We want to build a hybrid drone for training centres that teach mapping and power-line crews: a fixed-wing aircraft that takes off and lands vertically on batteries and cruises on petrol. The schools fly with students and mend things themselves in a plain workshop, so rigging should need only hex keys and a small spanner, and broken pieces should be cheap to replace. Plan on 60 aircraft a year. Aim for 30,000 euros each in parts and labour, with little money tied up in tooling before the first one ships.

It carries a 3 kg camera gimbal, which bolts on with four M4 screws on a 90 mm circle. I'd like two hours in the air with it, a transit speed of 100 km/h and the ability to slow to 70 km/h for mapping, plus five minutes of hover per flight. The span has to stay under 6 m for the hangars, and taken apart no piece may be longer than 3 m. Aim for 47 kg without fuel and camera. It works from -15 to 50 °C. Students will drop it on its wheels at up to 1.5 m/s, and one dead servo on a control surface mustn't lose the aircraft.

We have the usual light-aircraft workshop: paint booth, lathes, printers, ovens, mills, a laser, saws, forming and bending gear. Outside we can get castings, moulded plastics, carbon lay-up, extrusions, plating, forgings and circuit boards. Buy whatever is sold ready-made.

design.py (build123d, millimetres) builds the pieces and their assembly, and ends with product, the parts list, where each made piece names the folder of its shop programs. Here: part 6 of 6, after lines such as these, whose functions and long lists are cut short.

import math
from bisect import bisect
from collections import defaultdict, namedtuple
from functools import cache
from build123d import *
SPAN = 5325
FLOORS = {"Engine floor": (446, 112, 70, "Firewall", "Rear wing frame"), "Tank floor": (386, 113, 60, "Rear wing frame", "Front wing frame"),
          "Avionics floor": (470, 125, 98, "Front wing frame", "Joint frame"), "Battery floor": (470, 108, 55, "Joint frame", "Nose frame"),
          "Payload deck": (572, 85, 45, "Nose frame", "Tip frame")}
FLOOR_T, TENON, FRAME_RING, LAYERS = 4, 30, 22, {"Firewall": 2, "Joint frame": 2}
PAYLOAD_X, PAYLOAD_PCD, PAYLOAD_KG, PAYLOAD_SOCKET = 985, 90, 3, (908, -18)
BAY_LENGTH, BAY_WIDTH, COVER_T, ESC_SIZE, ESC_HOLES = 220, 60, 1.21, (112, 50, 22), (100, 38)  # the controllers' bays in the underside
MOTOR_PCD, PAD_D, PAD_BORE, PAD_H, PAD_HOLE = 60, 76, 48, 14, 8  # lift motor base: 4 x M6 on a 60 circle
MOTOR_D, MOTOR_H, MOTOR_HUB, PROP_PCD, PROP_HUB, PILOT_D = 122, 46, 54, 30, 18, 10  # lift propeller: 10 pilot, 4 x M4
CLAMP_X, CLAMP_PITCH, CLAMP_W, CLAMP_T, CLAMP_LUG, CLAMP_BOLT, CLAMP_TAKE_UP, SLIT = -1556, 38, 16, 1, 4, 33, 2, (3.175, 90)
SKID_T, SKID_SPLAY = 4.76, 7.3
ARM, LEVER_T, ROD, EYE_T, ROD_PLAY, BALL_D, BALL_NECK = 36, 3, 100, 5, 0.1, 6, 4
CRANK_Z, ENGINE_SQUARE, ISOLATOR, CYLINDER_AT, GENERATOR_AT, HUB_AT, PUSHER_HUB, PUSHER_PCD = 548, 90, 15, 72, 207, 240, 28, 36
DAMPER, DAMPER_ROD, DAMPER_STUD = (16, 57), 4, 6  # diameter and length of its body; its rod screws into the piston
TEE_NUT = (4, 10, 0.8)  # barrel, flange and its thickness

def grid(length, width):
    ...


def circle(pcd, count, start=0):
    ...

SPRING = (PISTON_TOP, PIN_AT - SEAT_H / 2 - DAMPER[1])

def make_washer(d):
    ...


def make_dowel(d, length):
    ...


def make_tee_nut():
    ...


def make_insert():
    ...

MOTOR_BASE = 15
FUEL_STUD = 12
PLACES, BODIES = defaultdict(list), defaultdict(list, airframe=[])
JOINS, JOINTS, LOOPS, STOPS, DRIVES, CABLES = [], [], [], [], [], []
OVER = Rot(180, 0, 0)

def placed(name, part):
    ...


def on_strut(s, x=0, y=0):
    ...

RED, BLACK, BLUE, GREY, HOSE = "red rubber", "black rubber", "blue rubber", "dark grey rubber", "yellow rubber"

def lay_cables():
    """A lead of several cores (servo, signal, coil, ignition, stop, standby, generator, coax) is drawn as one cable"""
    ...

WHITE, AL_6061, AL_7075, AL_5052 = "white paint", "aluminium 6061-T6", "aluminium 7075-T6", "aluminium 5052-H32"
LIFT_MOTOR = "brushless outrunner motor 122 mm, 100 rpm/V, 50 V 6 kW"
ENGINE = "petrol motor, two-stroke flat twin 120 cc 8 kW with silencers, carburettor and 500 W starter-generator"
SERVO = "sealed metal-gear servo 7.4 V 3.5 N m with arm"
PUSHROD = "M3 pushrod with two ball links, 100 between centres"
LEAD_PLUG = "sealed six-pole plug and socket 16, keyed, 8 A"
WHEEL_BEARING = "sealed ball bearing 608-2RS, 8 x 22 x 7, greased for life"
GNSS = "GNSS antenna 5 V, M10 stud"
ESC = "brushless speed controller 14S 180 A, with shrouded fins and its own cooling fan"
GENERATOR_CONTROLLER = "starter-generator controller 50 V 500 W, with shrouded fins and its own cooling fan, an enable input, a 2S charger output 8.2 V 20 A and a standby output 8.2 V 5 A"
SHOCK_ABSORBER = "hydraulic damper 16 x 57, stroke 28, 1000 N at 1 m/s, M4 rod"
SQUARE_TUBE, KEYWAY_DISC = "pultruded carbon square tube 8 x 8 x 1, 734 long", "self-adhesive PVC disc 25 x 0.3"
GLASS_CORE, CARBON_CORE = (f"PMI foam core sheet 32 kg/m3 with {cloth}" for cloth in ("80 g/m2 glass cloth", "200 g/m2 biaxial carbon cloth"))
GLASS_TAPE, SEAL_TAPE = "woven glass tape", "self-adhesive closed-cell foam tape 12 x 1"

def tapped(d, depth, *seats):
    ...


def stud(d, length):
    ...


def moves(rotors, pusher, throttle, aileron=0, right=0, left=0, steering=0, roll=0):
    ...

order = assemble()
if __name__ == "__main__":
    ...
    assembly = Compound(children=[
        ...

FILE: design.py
        *placed("Frame washer", make_washer("frame")),  # Frame washer
        *placed("Snubbing washer", make_washer("snubbing")),  # Snubbing washer
        *placed("Dowel 4x16", make_dowel(4, 16)),  # Dowel 4x16
        *placed("Dowel 4x30", make_dowel(4, 30)),  # Dowel 4x30
        *placed("Insert M3", make_insert()),  # Insert M3
        *placed("Tee nut M3", make_tee_nut()),  # Tee nut M3
    ])

    product = {
        "name": "VTOL fixed-wing hybrid drone",
        "yearly": 60,
        "pieces": {
            "Body top": {"folder": "body_top", "material": "PC", "finish": WHITE},
            "Body bottom": {"folder": "body_bottom", "material": "PC", "finish": WHITE},
            "Nose top": {"folder": "nose_top", "material": "PC", "finish": WHITE},
            "Nose bottom": {"folder": "nose_bottom", "material": "PC", "finish": WHITE},
            "Centre wing top": {"folder": "centre_wing_top", "material": "PC", "finish": WHITE},
            "Centre wing bottom": {"folder": "centre_wing_bottom", "material": "PC", "finish": WHITE},
            "Chin hatch": {"folder": "chin_hatch", "material": "PC", "finish": WHITE},
            "Engine hatch": {"folder": "engine_hatch", "material": "PC", "finish": WHITE},
            "Filler lid": {"folder": "filler_lid", "material": "PC", "finish": WHITE},
            "Wing bay lid": {"folder": "wing_bay_lid", "material": "PC", "finish": WHITE},
            "Avionics hatch": {"folder": "avionics_hatch", "material": "PC", "finish": WHITE},
            "Battery hatch": {"folder": "battery_hatch", "material": "PC", "finish": WHITE},
            "Antenna hatch": {"folder": "antenna_hatch", "material": "PC", "finish": WHITE},
            "Belly hatch": {"folder": "belly_hatch", "material": "PC", "finish": WHITE},
            "Engine hatch land": {"folder": "engine_hatch_land", "material": "PC", "finish": "white plastic"},
            "Filler lid land": {"folder": "filler_lid_land", "material": "PC", "finish": "white plastic"},
            "Wing bay lid land": {"folder": "wing_bay_lid_land", "material": "PC", "finish": "white plastic"},
            "Avionics hatch land": {"folder": "avionics_hatch_land", "material": "PC", "finish": "white plastic"},
            "Battery hatch land": {"folder": "battery_hatch_land", "material": "PC", "finish": "white plastic"},
            "Antenna hatch land": {"folder": "antenna_hatch_land", "material": "PC", "finish": "white plastic"},
            "Belly hatch land": {"folder": "belly_hatch_land", "material": "PC", "finish": "white plastic"},
            "Air duct": {"folder": "air_duct", "material": "PETG", "finish": "white plastic"},
            "Fuel bulkhead": {"folder": "fuel_bulkhead", "material": "PET", "finish": "clear"},
            "Nose tip": {"folder": "nose_tip", "material": AL_6061, "finish": WHITE},
            "Hatch tab": {"folder": "hatch_tab", "material": AL_5052, "finish": "aluminium"},
            "Chin tab": {"folder": "chin_tab", "material": AL_5052, "finish": "aluminium"},
            "Firewall": {"folder": "firewall", "material": "plywood", "finish": "black paint"},
            "Rear wing frame": {"folder": "rear_wing_frame", "material": "plywood", "finish": "birch"},
            "Front wing frame": {"folder": "front_wing_frame", "material": "plywood", "finish": "birch"},
            "Joint frame": {"folder": "joint_frame", "material": "plywood", "finish": "birch"},
            "Nose frame": {"folder": "nose_frame", "material": "plywood", "finish": "birch"},
            "Tip frame": {"folder": "tip_frame", "material": "plywood", "finish": "birch"},
            "Engine floor": {"folder": "engine_floor", "material": "plywood", "finish": "birch"},
            "Tank floor": {"folder": "tank_floor", "material": "plywood", "finish": "birch"},
            "Avionics floor": {"folder": "avionics_floor", "material": "plywood", "finish": "birch"},
            "Battery floor": {"folder": "battery_floor", "material": "plywood", "finish": "birch"},
            "Payload deck": {"folder": "payload_deck", "material": "plywood", "finish": "birch"},
            "Gear frame": {"folder": "gear_frame", "material": "plywood", "finish": "birch"},
            "Gear bar": {"folder": "gear_bar", "material": AL_6061, "finish": "aluminium"},
            "Gear tie": {"folder": "gear_tie", "material": AL_7075, "finish": "aluminium"},
            "Wing rail": {"folder": "wing_rail", "material": AL_7075, "finish": "aluminium"},
            "Tank girder": {"folder": "tank_girder", "material": "plywood", "finish": "birch"},
            "Floor stiffener": {"folder": "floor_stiffener", "material": "plywood", "finish": "birch"},
            "Backplate": {"folder": "backplate", "material": AL_7075, "finish": "aluminium"},
            "Block bush": {"folder": "block_bush", "material": AL_7075, "finish": "aluminium"},
            "Isolator sleeve": {"folder": "isolator_sleeve", "material": AL_7075, "finish": "aluminium"},
            "Power board": {"folder": "power_board", "material": "FR4", "finish": "green"},
            "Board spacer": {"folder": "board_spacer", "material": AL_6061, "finish": "aluminium"},
            "Damping pad": {"folder": "damping_pad", "material": "foam", "finish": "dark grey foam"},
            "Fuel tank": {"folder": "fuel_tank", "material": "HDPE", "finish": "white plastic"},
            "Throttle bracket": {"folder": "throttle_bracket", "material": AL_5052, "finish": "aluminium"},
            "Centre rib": {"folder": "centre_rib", "material": "plywood", "finish": "birch"},
            "Torque rib": {"folder": "torque_rib", "material": AL_7075, "finish": "aluminium"},
            "Torque collar": {"folder": "torque_collar", "material": AL_6061, "finish": "aluminium"},
            "Socket disc": {"folder": "socket_disc", "material": "plywood", "finish": "birch"},
            "Main wing tube": {"folder": "main_wing_tube", "material": AL_7075, "finish": "aluminium"},
            "Main tube plug": {"folder": "main_tube_plug", "material": AL_6061, "finish": "aluminium"},
            "Main wing mount": {"folder": "main_wing_mount", "material": AL_6061, "finish": "aluminium"},
            "Main wing sleeve": {"folder": "main_wing_sleeve", "material": AL_6061, "finish": "aluminium"},
            "Main lock cup": {"folder": "main_lock_cup", "material": AL_6061, "finish": "black paint"},
            "Main boom sleeve": {"folder": "main_boom_sleeve", "material": AL_6061, "finish": "aluminium"},
            "Main lock post": {"folder": "main_lock_post", "material": AL_6061, "finish": "aluminium"},
            "Rear wing tube": {"folder": "rear_wing_tube", "material": AL_7075, "finish": "aluminium"},
            "Rear tube plug": {"folder": "rear_tube_plug", "material": AL_6061, "finish": "aluminium"},
            "Rear wing mount": {"folder": "rear_wing_mount", "material": AL_6061, "finish": "aluminium"},
            "Rear wing sleeve": {"folder": "rear_wing_sleeve", "material": AL_6061, "finish": "aluminium"},
            "Rear lock cup": {"folder": "rear_lock_cup", "material": AL_6061, "finish": "black paint"},
            "Rear boom sleeve": {"folder": "rear_boom_sleeve", "material": AL_6061, "finish": "aluminium"},
            "Rear lock post": {"folder": "rear_lock_post", "material": AL_6061, "finish": "aluminium"},
            "Right wing top": {"folder": "right_wing_top", "material": "PC", "finish": WHITE},
            "Right tail top": {"folder": "right_tail_top", "material": "PC", "finish": WHITE},
            "Right wing bottom": {"folder": "right_wing_bottom", "material": "PC", "finish": WHITE},
            "Right tail bottom": {"folder": "right_tail_bottom", "material": "PC", "finish": WHITE},
            "Right boom outer half": {"folder": "right_boom_outer_half", "material": "PC", "finish": WHITE},
            "Right boom inner half": {"folder": "right_boom_inner_half", "material": "PC", "finish": WHITE},
            "Right apex cap": {"folder": "right_apex_cap", "material": "PETG", "finish": "white plastic"},
            "Left wing top": {"folder": "left_wing_top", "material": "PC", "finish": WHITE},
            "Left tail top": {"folder": "left_tail_top", "material": "PC", "finish": WHITE},
            "Left wing bottom": {"folder": "left_wing_bottom", "material": "PC", "finish": WHITE},
            "Left tail bottom": {"folder": "left_tail_bottom", "material": "PC", "finish": WHITE},
            "Left boom outer half": {"folder": "left_boom_outer_half", "material": "PC", "finish": WHITE},
            "Left boom inner half": {"folder": "left_boom_inner_half", "material": "PC", "finish": WHITE},
            "Left apex cap": {"folder": "left_apex_cap", "material": "PETG", "finish": "white plastic"},
            "Wing spar": {"folder": "wing_spar", "material": "plywood", "finish": "birch"},
            "Wing rib 1": {"folder": "wing_rib_1", "material": "plywood", "finish": "birch"},
            "Wing rib 2": {"folder": "wing_rib_2", "material": "plywood", "finish": "birch"},
            "Wing rib 3": {"folder": "wing_rib_3", "material": "plywood", "finish": "birch"},
            "Wing rib 4": {"folder": "wing_rib_4", "material": "plywood", "finish": "birch"},
            "Wing rib 5": {"folder": "wing_rib_5", "material": "plywood", "finish": "birch"},
            "Wing rib 6": {"folder": "wing_rib_6", "material": "plywood", "finish": "birch"},
            "Wing rib 7": {"folder": "wing_rib_7", "material": "plywood", "finish": "birch"},
            "Wing rib 8": {"folder": "wing_rib_8", "material": "plywood", "finish": "birch"},
            "Wing rib 9": {"folder": "wing_rib_9", "material": "plywood", "finish": "birch"},
            "Tip rib": {"folder": "tip_rib", "material": "plywood", "finish": WHITE},
            "Aileron spar": {"folder": "aileron_spar", "material": "plywood", "finish": "birch"},
            "Aileron inner servo rib": {"folder": "aileron_inner_servo_rib", "material": "plywood", "finish": "black paint"},
            "Aileron outer servo rib": {"folder": "aileron_outer_servo_rib", "material": "plywood", "finish": "black paint"},
            "Ruddervator spar": {"folder": "ruddervator_spar", "material": "plywood", "finish": "birch"},
            "Ruddervator inner servo rib": {"folder": "ruddervator_inner_servo_rib", "material": "plywood", "finish": "black paint"},
            "Ruddervator outer servo rib": {"folder": "ruddervator_outer_servo_rib", "material": "plywood", "finish": "black paint"},
            "Flap skin": {"folder": "flap_skin", "material": "PC", "finish": WHITE},
            "Flap horn skin": {"folder": "flap_horn_skin", "material": "PC", "finish": WHITE},
            "Flap rib": {"folder": "flap_rib", "material": "plywood", "finish": "birch"},
            "Horn": {"folder": "horn", "material": AL_5052, "finish": "aluminium"},
            "Hinge arm": {"folder": "hinge_arm", "material": AL_6061, "finish": "aluminium"},
            "Hinge block": {"folder": "hinge_block", "material": "PETG", "finish": "black plastic"},
            "Locating sleeve": {"folder": "locating_sleeve", "material": "stainless steel 303", "finish": "stainless steel"},
            "Floating sleeve": {"folder": "floating_sleeve", "material": "stainless steel 303", "finish": "stainless steel"},
            "Servo plate": {"folder": "servo_plate", "material": AL_5052, "finish": "aluminium"},
            "Servo cover": {"folder": "servo_cover", "material": "PC", "finish": "black plastic"},
            "Tail rib": {"folder": "tail_rib", "material": "plywood", "finish": "birch"},
            "Tail end rib": {"folder": "tail_end_rib", "material": "plywood", "finish": "birch"},
            "Tail tube": {"folder": "tail_tube", "material": AL_6061, "finish": WHITE},
            "Spar socket": {"folder": "spar_socket", "material": "PETG", "finish": "black plastic"},
            "Tail plug": {"folder": "tail_plug", "material": AL_6061, "finish": WHITE},
            "Apex nose": {"folder": "apex_nose", "material": "PETG", "finish": "black plastic"},
            "Apex latch": {"folder": "apex_latch", "material": AL_6061, "finish": "black paint"},
            "Tail skid": {"folder": "tail_skid", "material": AL_7075, "finish": "black paint", "threads": tapped(4, SKID_T, *(Pos(way * CLAMP_PITCH / 2, CLAMP_BOLT, SKID_T / 2) for way in (-1, 1)))},
            "Boom former": {"folder": "boom_former", "material": "plywood", "finish": "birch"},
            "Inner boom cheek": {"folder": "inner_boom_cheek", "material": "plywood", "finish": "birch"},
            "Outer boom cheek": {"folder": "outer_boom_cheek", "material": "plywood", "finish": "birch"},
            "Tube former 1": {"folder": "tube_former_1", "material": "plywood", "finish": "birch"},
            "Tube former 2": {"folder": "tube_former_2", "material": "plywood", "finish": "birch"},
            "Motor shelf": {"folder": "motor_shelf", "material": "plywood", "finish": "birch"},
            "Motor spacer": {"folder": "motor_spacer", "material": AL_6061, "finish": "aluminium"},
            "Motor pad": {"folder": "motor_pad", "material": AL_6061, "finish": WHITE},
            "Boom tube": {"folder": "boom_tube", "material": AL_6061, "finish": WHITE},
            "Bay cover": {"folder": "bay_cover", "material": AL_5052, "finish": WHITE},
            "Bay tab": {"folder": "bay_tab", "material": AL_5052, "finish": "aluminium"},
            "Propeller plate": {"folder": "propeller_plate", "material": AL_6061, "finish": "black paint"},
            "Pusher plate": {"folder": "pusher_plate", "material": AL_6061, "finish": "aluminium"},
            "Gear bow": {"folder": "gear_bow", "material": AL_7075, "finish": "black paint"},
            "Bearing spacer": {"folder": "bearing_spacer", "material": AL_6061, "finish": "aluminium"},
            "Axle collar": {"folder": "axle_collar", "material": AL_6061, "finish": "aluminium"},
            "Stub axle": {"folder": "stub_axle", "material": "alloy steel 42CrMo4", "finish": "blackened steel"},
            "Nose strut": {"folder": "nose_strut", "material": AL_7075, "finish": "aluminium"},
            "Nose piston": {"folder": "nose_piston", "material": "alloy steel 42CrMo4", "finish": "chrome"},
            "Piston liner": {"folder": "piston_liner", "material": "phosphor bronze", "finish": "bronze"},
            "Spring seat": {"folder": "spring_seat", "material": AL_6061, "finish": "aluminium"},
            "Nose spring": {"folder": "nose_spring", "material": "spring steel", "finish": "steel"},
            "Thrust collar": {"folder": "thrust_collar", "material": AL_6061, "finish": "aluminium"},
            "Strut collar": {"folder": "strut_collar", "material": AL_6061, "finish": "aluminium"},
            "Fork crown": {"folder": "fork_crown", "material": AL_6061, "finish": "aluminium"},
            "Fork plate": {"folder": "fork_plate", "material": AL_6061, "finish": "aluminium"},
            "Steering arm": {"folder": "steering_arm", "material": AL_6061, "finish": "aluminium"},
            "Nose block": {"folder": "nose_block", "material": AL_6061, "finish": "aluminium"},
            "Steering tray": {"folder": "steering_tray", "material": AL_5052, "finish": "aluminium"},
            "Upper link": {"folder": "upper_link", "material": AL_6061, "finish": "aluminium"},
            "Lower link": {"folder": "lower_link", "material": AL_6061, "finish": "aluminium"},
            "Lift motor stator": {"bought": LIFT_MOTOR, "finish": "black paint", "grams": 800, "threads": tapped(6, MOTOR_BASE, *(Pos(*at, MOTOR_BASE) for at in circle(MOTOR_PCD, 4, 45)))},
            "Lift motor rotor": {"bought": LIFT_MOTOR, "finish": "black paint", "grams": 500, "threads": tapped(4, 12, *(Pos(*at, MOTOR_HUB) for at in circle(PROP_PCD, 4, 45)))},
            "Lift propeller CW": {"bought": "carbon propeller 38 x 13 in, clockwise", "finish": "black plastic", "grams": 210},
            "Lift propeller CCW": {"bought": "carbon propeller 38 x 13 in, anticlockwise", "finish": "black plastic", "grams": 210},
            "Speed controller": {"bought": ESC, "finish": "black paint", "grams": 300, "threads": tapped(3, 7, *(Pos(*at) * OVER for at in grid(*ESC_HOLES)))},
            "Controller fan": {"bought": ESC, "finish": "black plastic", "grams": 26},
            "Engine": {"bought": ENGINE, "finish": "#2b2a2a paint", "grams": 2100},
            "Air filter": {"bought": ENGINE, "finish": "black plastic", "grams": 40},
            "Silencer": {"bought": ENGINE, "finish": "dark grey paint", "grams": 170},
            "Generator stator": {"bought": ENGINE, "finish": "copper", "grams": 520},
            "Crankshaft": {"bought": ENGINE, "finish": "brass", "grams": 950, "threads": tapped(5, 13, *(Pos(*at, HUB_AT) for at in circle(PUSHER_PCD, 6)))},
            "Throttle lever": {"bought": ENGINE, "finish": "aluminium", "grams": 8, "threads": tapped(3, LEVER_T, Pos(0, ARM))},
            "Pusher propeller": {"bought": "three-blade carbon pusher propeller 29 x 11 in", "finish": "#1c3fa8 paint", "grams": 300},
            "Engine isolator": {"bought": "ring and bush mount 24 x 15, silicone 60 Shore A, for a through bolt", "finish": "black rubber", "grams": 6.5, "material": "silicone"},
            "Servo": {"bought": SERVO, "finish": "black paint", "grams": 70},
            "Servo arm": {"bought": SERVO, "finish": "aluminium", "grams": 8, "threads": tapped(3, LEVER_T, Pos(0, ARM))},
            "Pushrod": {"bought": PUSHROD, "finish": "steel", "grams": 9},
            "Link ball": {"bought": PUSHROD, "finish": "brass", "grams": 0.5},
            "Main wheel hub": {"bought": "aircraft wheel 140 x 44", "finish": "grey paint", "grams": 150},
            "Main tyre": {"bought": "aircraft wheel 140 x 44", "finish": "#4a3420 rubber", "grams": 190},
            "Nose wheel hub": {"bought": "aircraft wheel 110 x 32", "finish": "aluminium", "grams": 80},
            "Nose tyre": {"bought": "aircraft wheel 110 x 32", "finish": "#4a3420 rubber", "grams": 100},
            "Bearing outer ring": {"bought": WHEEL_BEARING, "finish": "steel", "grams": 6},
            "Bearing inner ring": {"bought": WHEEL_BEARING, "finish": "steel", "grams": 6},
            "Lift battery": {"bought": "lithium polymer pack 12S 44.4 V 16 Ah 25C with 300 A slow fuse, protection board and thermistor", "finish": "dark grey plastic", "grams": 4000},
            "Avionics battery": {"bought": "lithium polymer pack 2S 7.4 V 10 Ah 10C with 60 A fuse, protection board and thermistor", "finish": "blue plastic", "grams": 450},
            "Flight controller": {"bought": "flight controller 5 V 3 W with inertial sensors, barometer, two GNSS receivers and recorder", "finish": "dark grey paint", "grams": 130},
            "Data radio": {"bought": "data and video radio 7.4 V 6 W", "finish": "black paint", "grams": 90},
            "Contactor": {"bought": "sealed DC contactor 60 V 500 A, 650 A for two minutes, coil 7.4 V 2 W, with precharge", "finish": "black plastic", "grams": 430},
            "Fuse box": {"bought": "covered fuse box 58 V 600 A, IP65, with insulated minus bar and battery monitor (Hall current sensor, volts, CAN): 4 x 125 A, 20 A and 5 A", "finish": "black plastic", "grams": 400},
            "Airspeed sensor": {"bought": "air data sensor 5 V: differential pressure, and a barometer on its static port", "finish": "black plastic", "grams": 12},
            "Ignition unit": {"bought": "twin-cylinder CDI ignition 7.4 V 8 W, shielded", "finish": "aluminium", "grams": 160},
            "Generator controller": {"bought": GENERATOR_CONTROLLER, "finish": "black paint", "grams": 400},
            "Generator fan": {"bought": GENERATOR_CONTROLLER, "finish": "black plastic", "grams": 26},
            "GNSS base": {"bought": GNSS, "finish": "brass", "grams": 70, "threads": stud(10, 10)},
            "GNSS dome": {"bought": GNSS, "finish": "white plastic", "grams": 40},
            "Patch antenna": {"bought": "puck antenna 2.4 GHz, M6 stud", "finish": "black plastic", "grams": 35, "threads": stud(6, 9)},
            "Whip antenna": {"bought": "whip antenna 900 MHz, M6 stud", "finish": "black plastic", "grams": 12, "threads": stud(6, 9)},
            "Antenna socket": {"bought": "SMA bulkhead socket", "finish": "steel", "grams": 6, "threads": stud(6, 9)},
            "Stop switch": {"bought": "sealed two-pole latching stop switch 30 V 3 A, M6 bush", "finish": "black plastic", "grams": 10, "threads": stud(6, 12)},
            "Start plug": {"bought": "XT90 plug", "finish": "yellow plastic", "grams": 8},
            "Pitot probe": {"bought": "pitot-static probe 8 x 240", "finish": "aluminium", "grams": 20},
            "Tank stopper": {"bought": "petrol tank stopper 24, NBR, with three barbed elbows and a felt clunk filter", "finish": "black rubber", "grams": 20, "material": "rubber NBR"},
            "Vent mast": {"bought": "open fuel vent tube 90 with roll-over valve, M6 bulkhead", "finish": "aluminium", "grams": 7, "threads": stud(6, FUEL_STUD)},
            "Fuelling valve": {"bought": "dry-break fuelling valve for 3 mm hose, M10 bulkhead", "finish": "aluminium", "grams": 12, "threads": stud(10, FUEL_STUD)},
            "Hose end": {"bought": "petrol hose 3 x 5, NBR", "finish": HOSE, "grams": 0.3, "material": "rubber NBR"},
            "Hose clip": {"bought": "stainless ear clip 5.3 to 6.5 x 5", "finish": "stainless steel", "grams": 0.5},
            "Pack plug": {"bought": "keyed two-pole anti-spark plug and socket, 180 A, 350 A peak, mated", "finish": "black plastic", "grams": 70},
            "Spar cap": {"bought": "pultruded carbon strip 12 x 2.5, 1635 long", "finish": "black plastic", "grams": 76},
            "Longeron": {"bought": "pultruded carbon tube 8 x 6, 1853 long", "finish": "black plastic", "grams": 63},
            "Right upper longeron": {"bought": SQUARE_TUBE, "finish": "black plastic", "grams": 32},
            "Left upper longeron": {"bought": SQUARE_TUBE, "finish": "black plastic", "grams": 32},
            "Right lower longeron": {"bought": SQUARE_TUBE, "finish": "black plastic", "grams": 32},
            "Left lower longeron": {"bought": SQUARE_TUBE, "finish": "black plastic", "grams": 32},
            "Tail spar": {"bought": "roll-wrapped carbon tube 22 x 20, 1054 long", "finish": "black plastic", "grams": 108},
            "Centre top core": {"bought": f"{CARBON_CORE}, 5 x 420 x 605", "finish": "black plastic", "grams": 134},
            "Centre bottom core": {"bought": f"{CARBON_CORE}, 5 x 420 x 605", "finish": "black plastic", "grams": 133},
            "Right wing top core": {"bought": f"{GLASS_CORE}, 4 x 390 x 1774", "finish": "white plastic", "grams": 140},
            "Right tail top core": {"bought": f"{GLASS_CORE}, 3 x 280 x 965", "finish": "white plastic", "grams": 51},
            "Right wing bottom core": {"bought": f"{GLASS_CORE}, 4 x 390 x 1774", "finish": "white plastic", "grams": 137},
            "Right tail bottom core": {"bought": f"{GLASS_CORE}, 3 x 280 x 965", "finish": "white plastic", "grams": 49},
            "Left wing top core": {"bought": f"{GLASS_CORE}, 4 x 390 x 1774", "finish": "white plastic", "grams": 140},
            "Left tail top core": {"bought": f"{GLASS_CORE}, 3 x 280 x 965", "finish": "white plastic", "grams": 51},
            "Left wing bottom core": {"bought": f"{GLASS_CORE}, 4 x 390 x 1774", "finish": "white plastic", "grams": 137},
            "Left tail bottom core": {"bought": f"{GLASS_CORE}, 3 x 280 x 965", "finish": "white plastic", "grams": 49},
            "Boom core": {"bought": f"{GLASS_CORE}, 4 x 56 x 516", "finish": "white plastic", "grams": 9},
            "Centre nose tape": {"bought": "biaxial carbon tape 60, 605 long", "finish": "black plastic", "grams": 15},
            "Right wing nose tape": {"bought": f"{GLASS_TAPE} 60, 1774 long", "finish": "pale green plastic", "grams": 32},
            "Left wing nose tape": {"bought": f"{GLASS_TAPE} 60, 1774 long", "finish": "pale green plastic", "grams": 32},
            "Tail nose tape": {"bought": f"{GLASS_TAPE} 40, 965 long", "finish": "pale green plastic", "grams": 14},
            "Body seam strip": {"bought": "glass-epoxy strip 20 x 0.5, 1177 long", "finish": "pale green plastic", "grams": 21},
            "Nose seam strip": {"bought": "glass-epoxy strip 20 x 0.5, 713 long", "finish": "pale green plastic", "grams": 13},
            "Crown splice": {"bought": f"{GLASS_TAPE} 25, 400 long", "finish": "pale green plastic", "grams": 9},
            "Keel splice": {"bought": f"{GLASS_TAPE} 30, 150 long", "finish": "pale green plastic", "grams": 4},
            "Left splice": {"bought": f"{GLASS_TAPE} 30, 240 long", "finish": "pale green plastic", "grams": 6},
            "Right splice": {"bought": f"{GLASS_TAPE} 30, 240 long", "finish": "pale green plastic", "grams": 6},
            "Right main keyway patch": {"bought": KEYWAY_DISC, "finish": "white plastic", "grams": 0.2},
            "Left main keyway patch": {"bought": KEYWAY_DISC, "finish": "white plastic", "grams": 0.2},
            "Right rear keyway patch": {"bought": KEYWAY_DISC, "finish": "white plastic", "grams": 0.2},
            "Left rear keyway patch": {"bought": KEYWAY_DISC, "finish": "white plastic", "grams": 0.2},
            "Boom top strip": {"bought": "glass-epoxy strip 12 x 0.5, 1423 long", "finish": "pale green plastic", "grams": 15},
            "Boom bottom strip": {"bought": "glass-epoxy strip 12 x 0.5, 802 long", "finish": "pale green plastic", "grams": 9},
            "Firewall grommet": {"bought": "cable grommet 20 for 8 mm panels", "finish": "black rubber", "grams": 2, "material": "rubber NBR"},
            "Loom edging": {"bought": "rubber edge strip, 250 long", "finish": "black rubber", "grams": 3, "material": "rubber EPDM"},
            "Grommet": {"bought": "cable grommet 16", "finish": "black rubber", "grams": 1, "material": "rubber EPDM"},
            "Boom socket": {"bought": "blind-mate socket, keyed, 4 x 150 A and 18 x 8 A", "finish": "black plastic", "grams": 45},
            "Boom plug": {"bought": "blind-mate plug, keyed, 4 x 150 A and 18 x 8 A", "finish": "black plastic", "grams": 40},
            "Lead socket": {"bought": LEAD_PLUG, "finish": "black plastic", "grams": 6},
            "Lead plug": {"bought": LEAD_PLUG, "finish": "black plastic", "grams": 6},
            "Payload socket": {"bought": "sealed eight-pole panel socket 16, keyed, 60 V 5 A and Ethernet", "finish": "black plastic", "grams": 8},
            "Strut bush": {"bought": "PTFE-lined bronze plain bush 7/8 x 1 x 1/2 in", "finish": "brass", "grams": 12, "material": "phosphor bronze"},
            "Bump ring": {"bought": "polyurethane buffer washer 13 x 22 x 4, 90 Shore A", "finish": "black rubber", "grams": 1, "material": "TPU"},
            "Damper body": {"bought": SHOCK_ABSORBER, "finish": "blackened steel", "grams": 45},
            "Damper rod": {"bought": SHOCK_ABSORBER, "finish": "chrome", "grams": 10, "threads": stud(DAMPER_ROD, DAMPER_STUD)},
            "Hinge bush": {"bought": "self-lubricating polymer plain bush 4 x 5.5 x 6", "finish": "dark grey plastic", "grams": 0.1},
            "Cable bush": {"bought": "rubber cable bush 10", "finish": "black rubber", "grams": 0.5, "material": "rubber EPDM"},
            "Boom strap": {"bought": "hook-and-loop strap 25 x 400", "finish": "black plastic", "grams": 10, "material": "fabric", "flexible": True},
            "Tank strap": {"bought": "hook-and-loop strap 25 x 750", "finish": "black plastic", "grams": 16, "material": "fabric", "flexible": True},
            "Battery strap": {"bought": "hook-and-loop strap 25 x 650", "finish": "black plastic", "grams": 14, "material": "fabric", "flexible": True},
            "Pack strap": {"bought": "hook-and-loop strap 25 x 250", "finish": "black plastic", "grams": 7, "material": "fabric", "flexible": True},
            "Band clamp": {"bought": "stainless band clamp 44.5 x 16 with solid lugs", "finish": "stainless steel", "grams": 31},
            "Engine hatch seal": {"bought": f"{SEAL_TAPE}, 750 long", "finish": "dark grey foam", "grams": 1.5, "material": "foam"},
            "Avionics hatch seal": {"bought": f"{SEAL_TAPE}, 1200 long", "finish": "dark grey foam", "grams": 3, "material": "foam"},
            "Battery hatch seal": {"bought": f"{SEAL_TAPE}, 1050 long", "finish": "dark grey foam", "grams": 2, "material": "foam"},
            "Antenna hatch seal": {"bought": f"{SEAL_TAPE}, 550 long", "finish": "dark grey foam", "grams": 1, "material": "foam"},
            "Button screw M3x6": {"bought": "ISO7380 M3x6"},
            "Button screw M3x8": {"bought": "ISO7380 M3x8"},
            "Button screw M3x10": {"bought": "ISO7380 M3x10"},
            "Button screw M4x6": {"bought": "ISO7380 M4x6"},
            "Button screw M4x10": {"bought": "ISO7380 M4x10"},
            "Button screw M5x8": {"bought": "ISO7380 M5x8"},
            "Button screw M5x10": {"bought": "ISO7380 M5x10"},
            "Button screw M6x20": {"bought": "ISO7380 M6x20"},
            "Cap screw M3x14": {"bought": "ISO4762 M3x14"},
            "Cap screw M3x20": {"bought": "ISO4762 M3x20"},
            "Cap screw M4x25": {"bought": "ISO4762 M4x25"},
            "Cap screw M4x30": {"bought": "ISO4762 M4x30"},
            "Cap screw M4x55": {"bought": "ISO4762 M4x55"},
            "Cap screw M5x16": {"bought": "ISO4762 M5x16"},
            "Cap screw M5x25": {"bought": "ISO4762 M5x25"},
            "Cap screw M5x45": {"bought": "ISO4762 M5x45"},
            "Cap screw M6x16": {"bought": "ISO4762 M6x16"},
            "Cap screw M6x25": {"bought": "ISO4762 M6x25"},
            "Cap screw M6x55": {"bought": "ISO4762 M6x55"},
            "Cap screw M6x65": {"bought": "ISO4762 M6x65"},
            "Cap screw M6x70": {"bought": "ISO4762 M6x70"},
            "Cap screw M6x120": {"bought": "ISO4762 M6x120"},
            "Cap screw M8x16": {"bought": "ISO4762 M8x16"},
            "Cap screw M8x30": {"bought": "ISO4762 M8x30"},
            "Cap screw M8x60": {"bought": "ISO4762 M8x60"},
            "Shoulder screw": {"bought": "low-head shoulder screw 4 x 2.2, M3", "finish": "stainless steel", "grams": 1.3, "threads": stud(3, 4)},
            "Lock nut M3": {"bought": "ISO10511 M3"},
            "Lock nut M4": {"bought": "ISO10511 M4"},
            "Lock nut M6": {"bought": "ISO7040 M6"},
            "Lock nut M8": {"bought": "ISO7040 M8"},
            "Thin nut M6": {"bought": "ISO4035 M6"},
            "Thin nut M10": {"bought": "ISO4035 M10"},
            "Washer M5": {"bought": "ISO7089 M5"},
            "Washer M6": {"bought": "ISO7089 M6"},
            "Washer M8": {"bought": "large washer 8.4 x 24 x 2", "finish": "zinc steel", "grams": 6.2},
            "Washer M10": {"bought": "ISO7089 M10"},
            "Frame washer": {"bought": "large washer 5.3 x 15 x 1.2", "finish": "zinc steel", "grams": 1.5},
            "Snubbing washer": {"bought": "large washer 6.4 x 25 x 1.5", "finish": "zinc steel", "grams": 5.4},
            "Dowel 4x16": {"bought": "ISO2338 4x16"},
            "Dowel 4x30": {"bought": "ISO2338 4x30"},
            "Insert M3": {"bought": "INSERT M3x4"},
            "Tee nut M3": {"bought": "pronged tee nut M3 x 4", "finish": "zinc steel", "grams": 0.6, "threads": tapped(3, FLOOR_T + 0.6, Pos(0, 0, TEE_NUT[2]))},
        },
        "bodies": dict(BODIES),
        "joins": JOINS,
        "joints": JOINTS,
        "loops": LOOPS,
        "stops": STOPS,
        "springs": [{"copy": "Nose spring-1", "from": ["fork", list(on_strut(SPRING[0]).position)], "to": ["strut", list(on_strut(SPRING[1]).position)]}],
        "rolls": {"along": [1, 0, 0], "wheels": [["right wheel", "Main tyre-1"], ["left wheel", "Main tyre-2"], ["nose wheel", "Nose tyre-1"]]},
        "drives": DRIVES,
        "tools": [{"on": "Payload deck-1", "at": [PAYLOAD_X, 0, FLOORS["Payload deck"][0]], "payload_kg": PAYLOAD_KG}],
        "carries": [{"on": ["Payload deck-1"], "newtons": 10 * PAYLOAD_KG}],
        "balances": True,

        # Lift rail, 44.4 V, 235 A in hover and 580 A peak: two fused 12S packs > keyed plugs > 4 AWG pairs > contactor with precharge > covered fuse box, which also holds the minus bar.
        #   The box's battery monitor reads the packs' current and volts, and has a four-core lead (5 V, CAN) to the flight controller, which counts the charge and gives the low-battery alarm.
        #   Each lift motor: a 125 A fuse > an 8 AWG pair (60 A in hover, 145 A peak) > a 180 A speed controller in its boom, with three 10 AWG phase leads and a signal lead from the power board.
        #   Starter-generator, 500 W: a three-core cable to its controller, which hangs on the box's 20 A fuse, takes ground power at the yellow plug, and has a lead to the flight controller.
        #   Payload: the box's 5 A fuse > the socket in the payload deck, which also has a video and data lead to the radio.
        # Servo rail, 7.4 V, 10 A in flight and 47 A with all ten stalled: two supplies, each with its own fuse, leads and XT60 on the power board. One is the 2S pack, on 10 AWG; the other is
        #   the generator controller's 20 A output, on 12 AWG (0.1 V lost at 10 A), which carries the flight's load alone and charges the pack through the rail. Each servo (four aileron,
        #   four ruddervator, throttle, steering) has its own 7 A fuse, 10 A plug and three-core lead from the board, which passes on the flight controller's pulses; position sensors are inside the servos.
        # Avionics rail, 5 V, 1 A: one regulator on the 2S pack and one on the controller's standby output, each behind its own fuse, set to 5.4 V and joined by diodes (4.9 V at the least) > flight controller by its loom. From the flight
        #   controller: data radio (own fuse; coax to the socket, the puck and the whip), two GNSS antennas by coax, air data sensor (two hoses, to the probe's total and static ports).
        # Run rail, 7.4 V, 1.4 A: the pack and the standby output each feed it by their own fuse, latched plug, lead, pole of the stop switch and diode, so that no one open contact drops it; a capacitor bridges
        #   contact bounce. It feeds the contactor's coil, by doubled contacts and cores, and by a further fuse the ignition unit > two plug leads; its Hall sensor has a lead from the crankcase.
        # Fans: each speed controller and the generator's controller feeds its own.
        # Field joints: each boom's cables pass a floating blind-mate plug at the centre wing; each outer wing and tail panel has a six-pole plug for its two servos, on a loop that lets it come out to the hand.
        # Stop: the switch on the engine hatch opens both feeds of the run rail. That cuts the ignition, drops the contactor, and takes the enable from the generator's controller, which then
        #   shuts off its starter and its ground inlet. The enable is taken from the poles, ahead of the rail's capacitor; the flight controller reads each pole, so that a dead one shows before take-off.
        "cables": lay_cables(),
        "order": order,
        "show": [
            {"move": moves(0, 1, 10, 20, 25, 25, 25), "seconds": 0.8},
            {"move": moves(0, 2, 10, -20, -25, 25, -25), "seconds": 0.8},
            {"move": moves(0, 4, 0, roll=400), "seconds": 1},
            {"move": moves(5, 6, -20, roll=400), "seconds": 1.6, "steady": True},
            {"move": moves(8, 11, 35, 12, -15, -15, roll=400), "seconds": 1.2, "steady": True},
            {"move": moves(8, 16, 35, roll=400), "seconds": 1, "steady": True},
        ],
        # The centre of gravity lies 12 mm behind the middle of the rotors without payload, and 41 mm ahead of it with payload.
        "spec": {"grams": 47000, "size": [None, SPAN, None], "volts": 44.4, "loads": [{"on": "Motor pad-1", "newtons": 280, "way": [0, 0, 1]}]},
    }
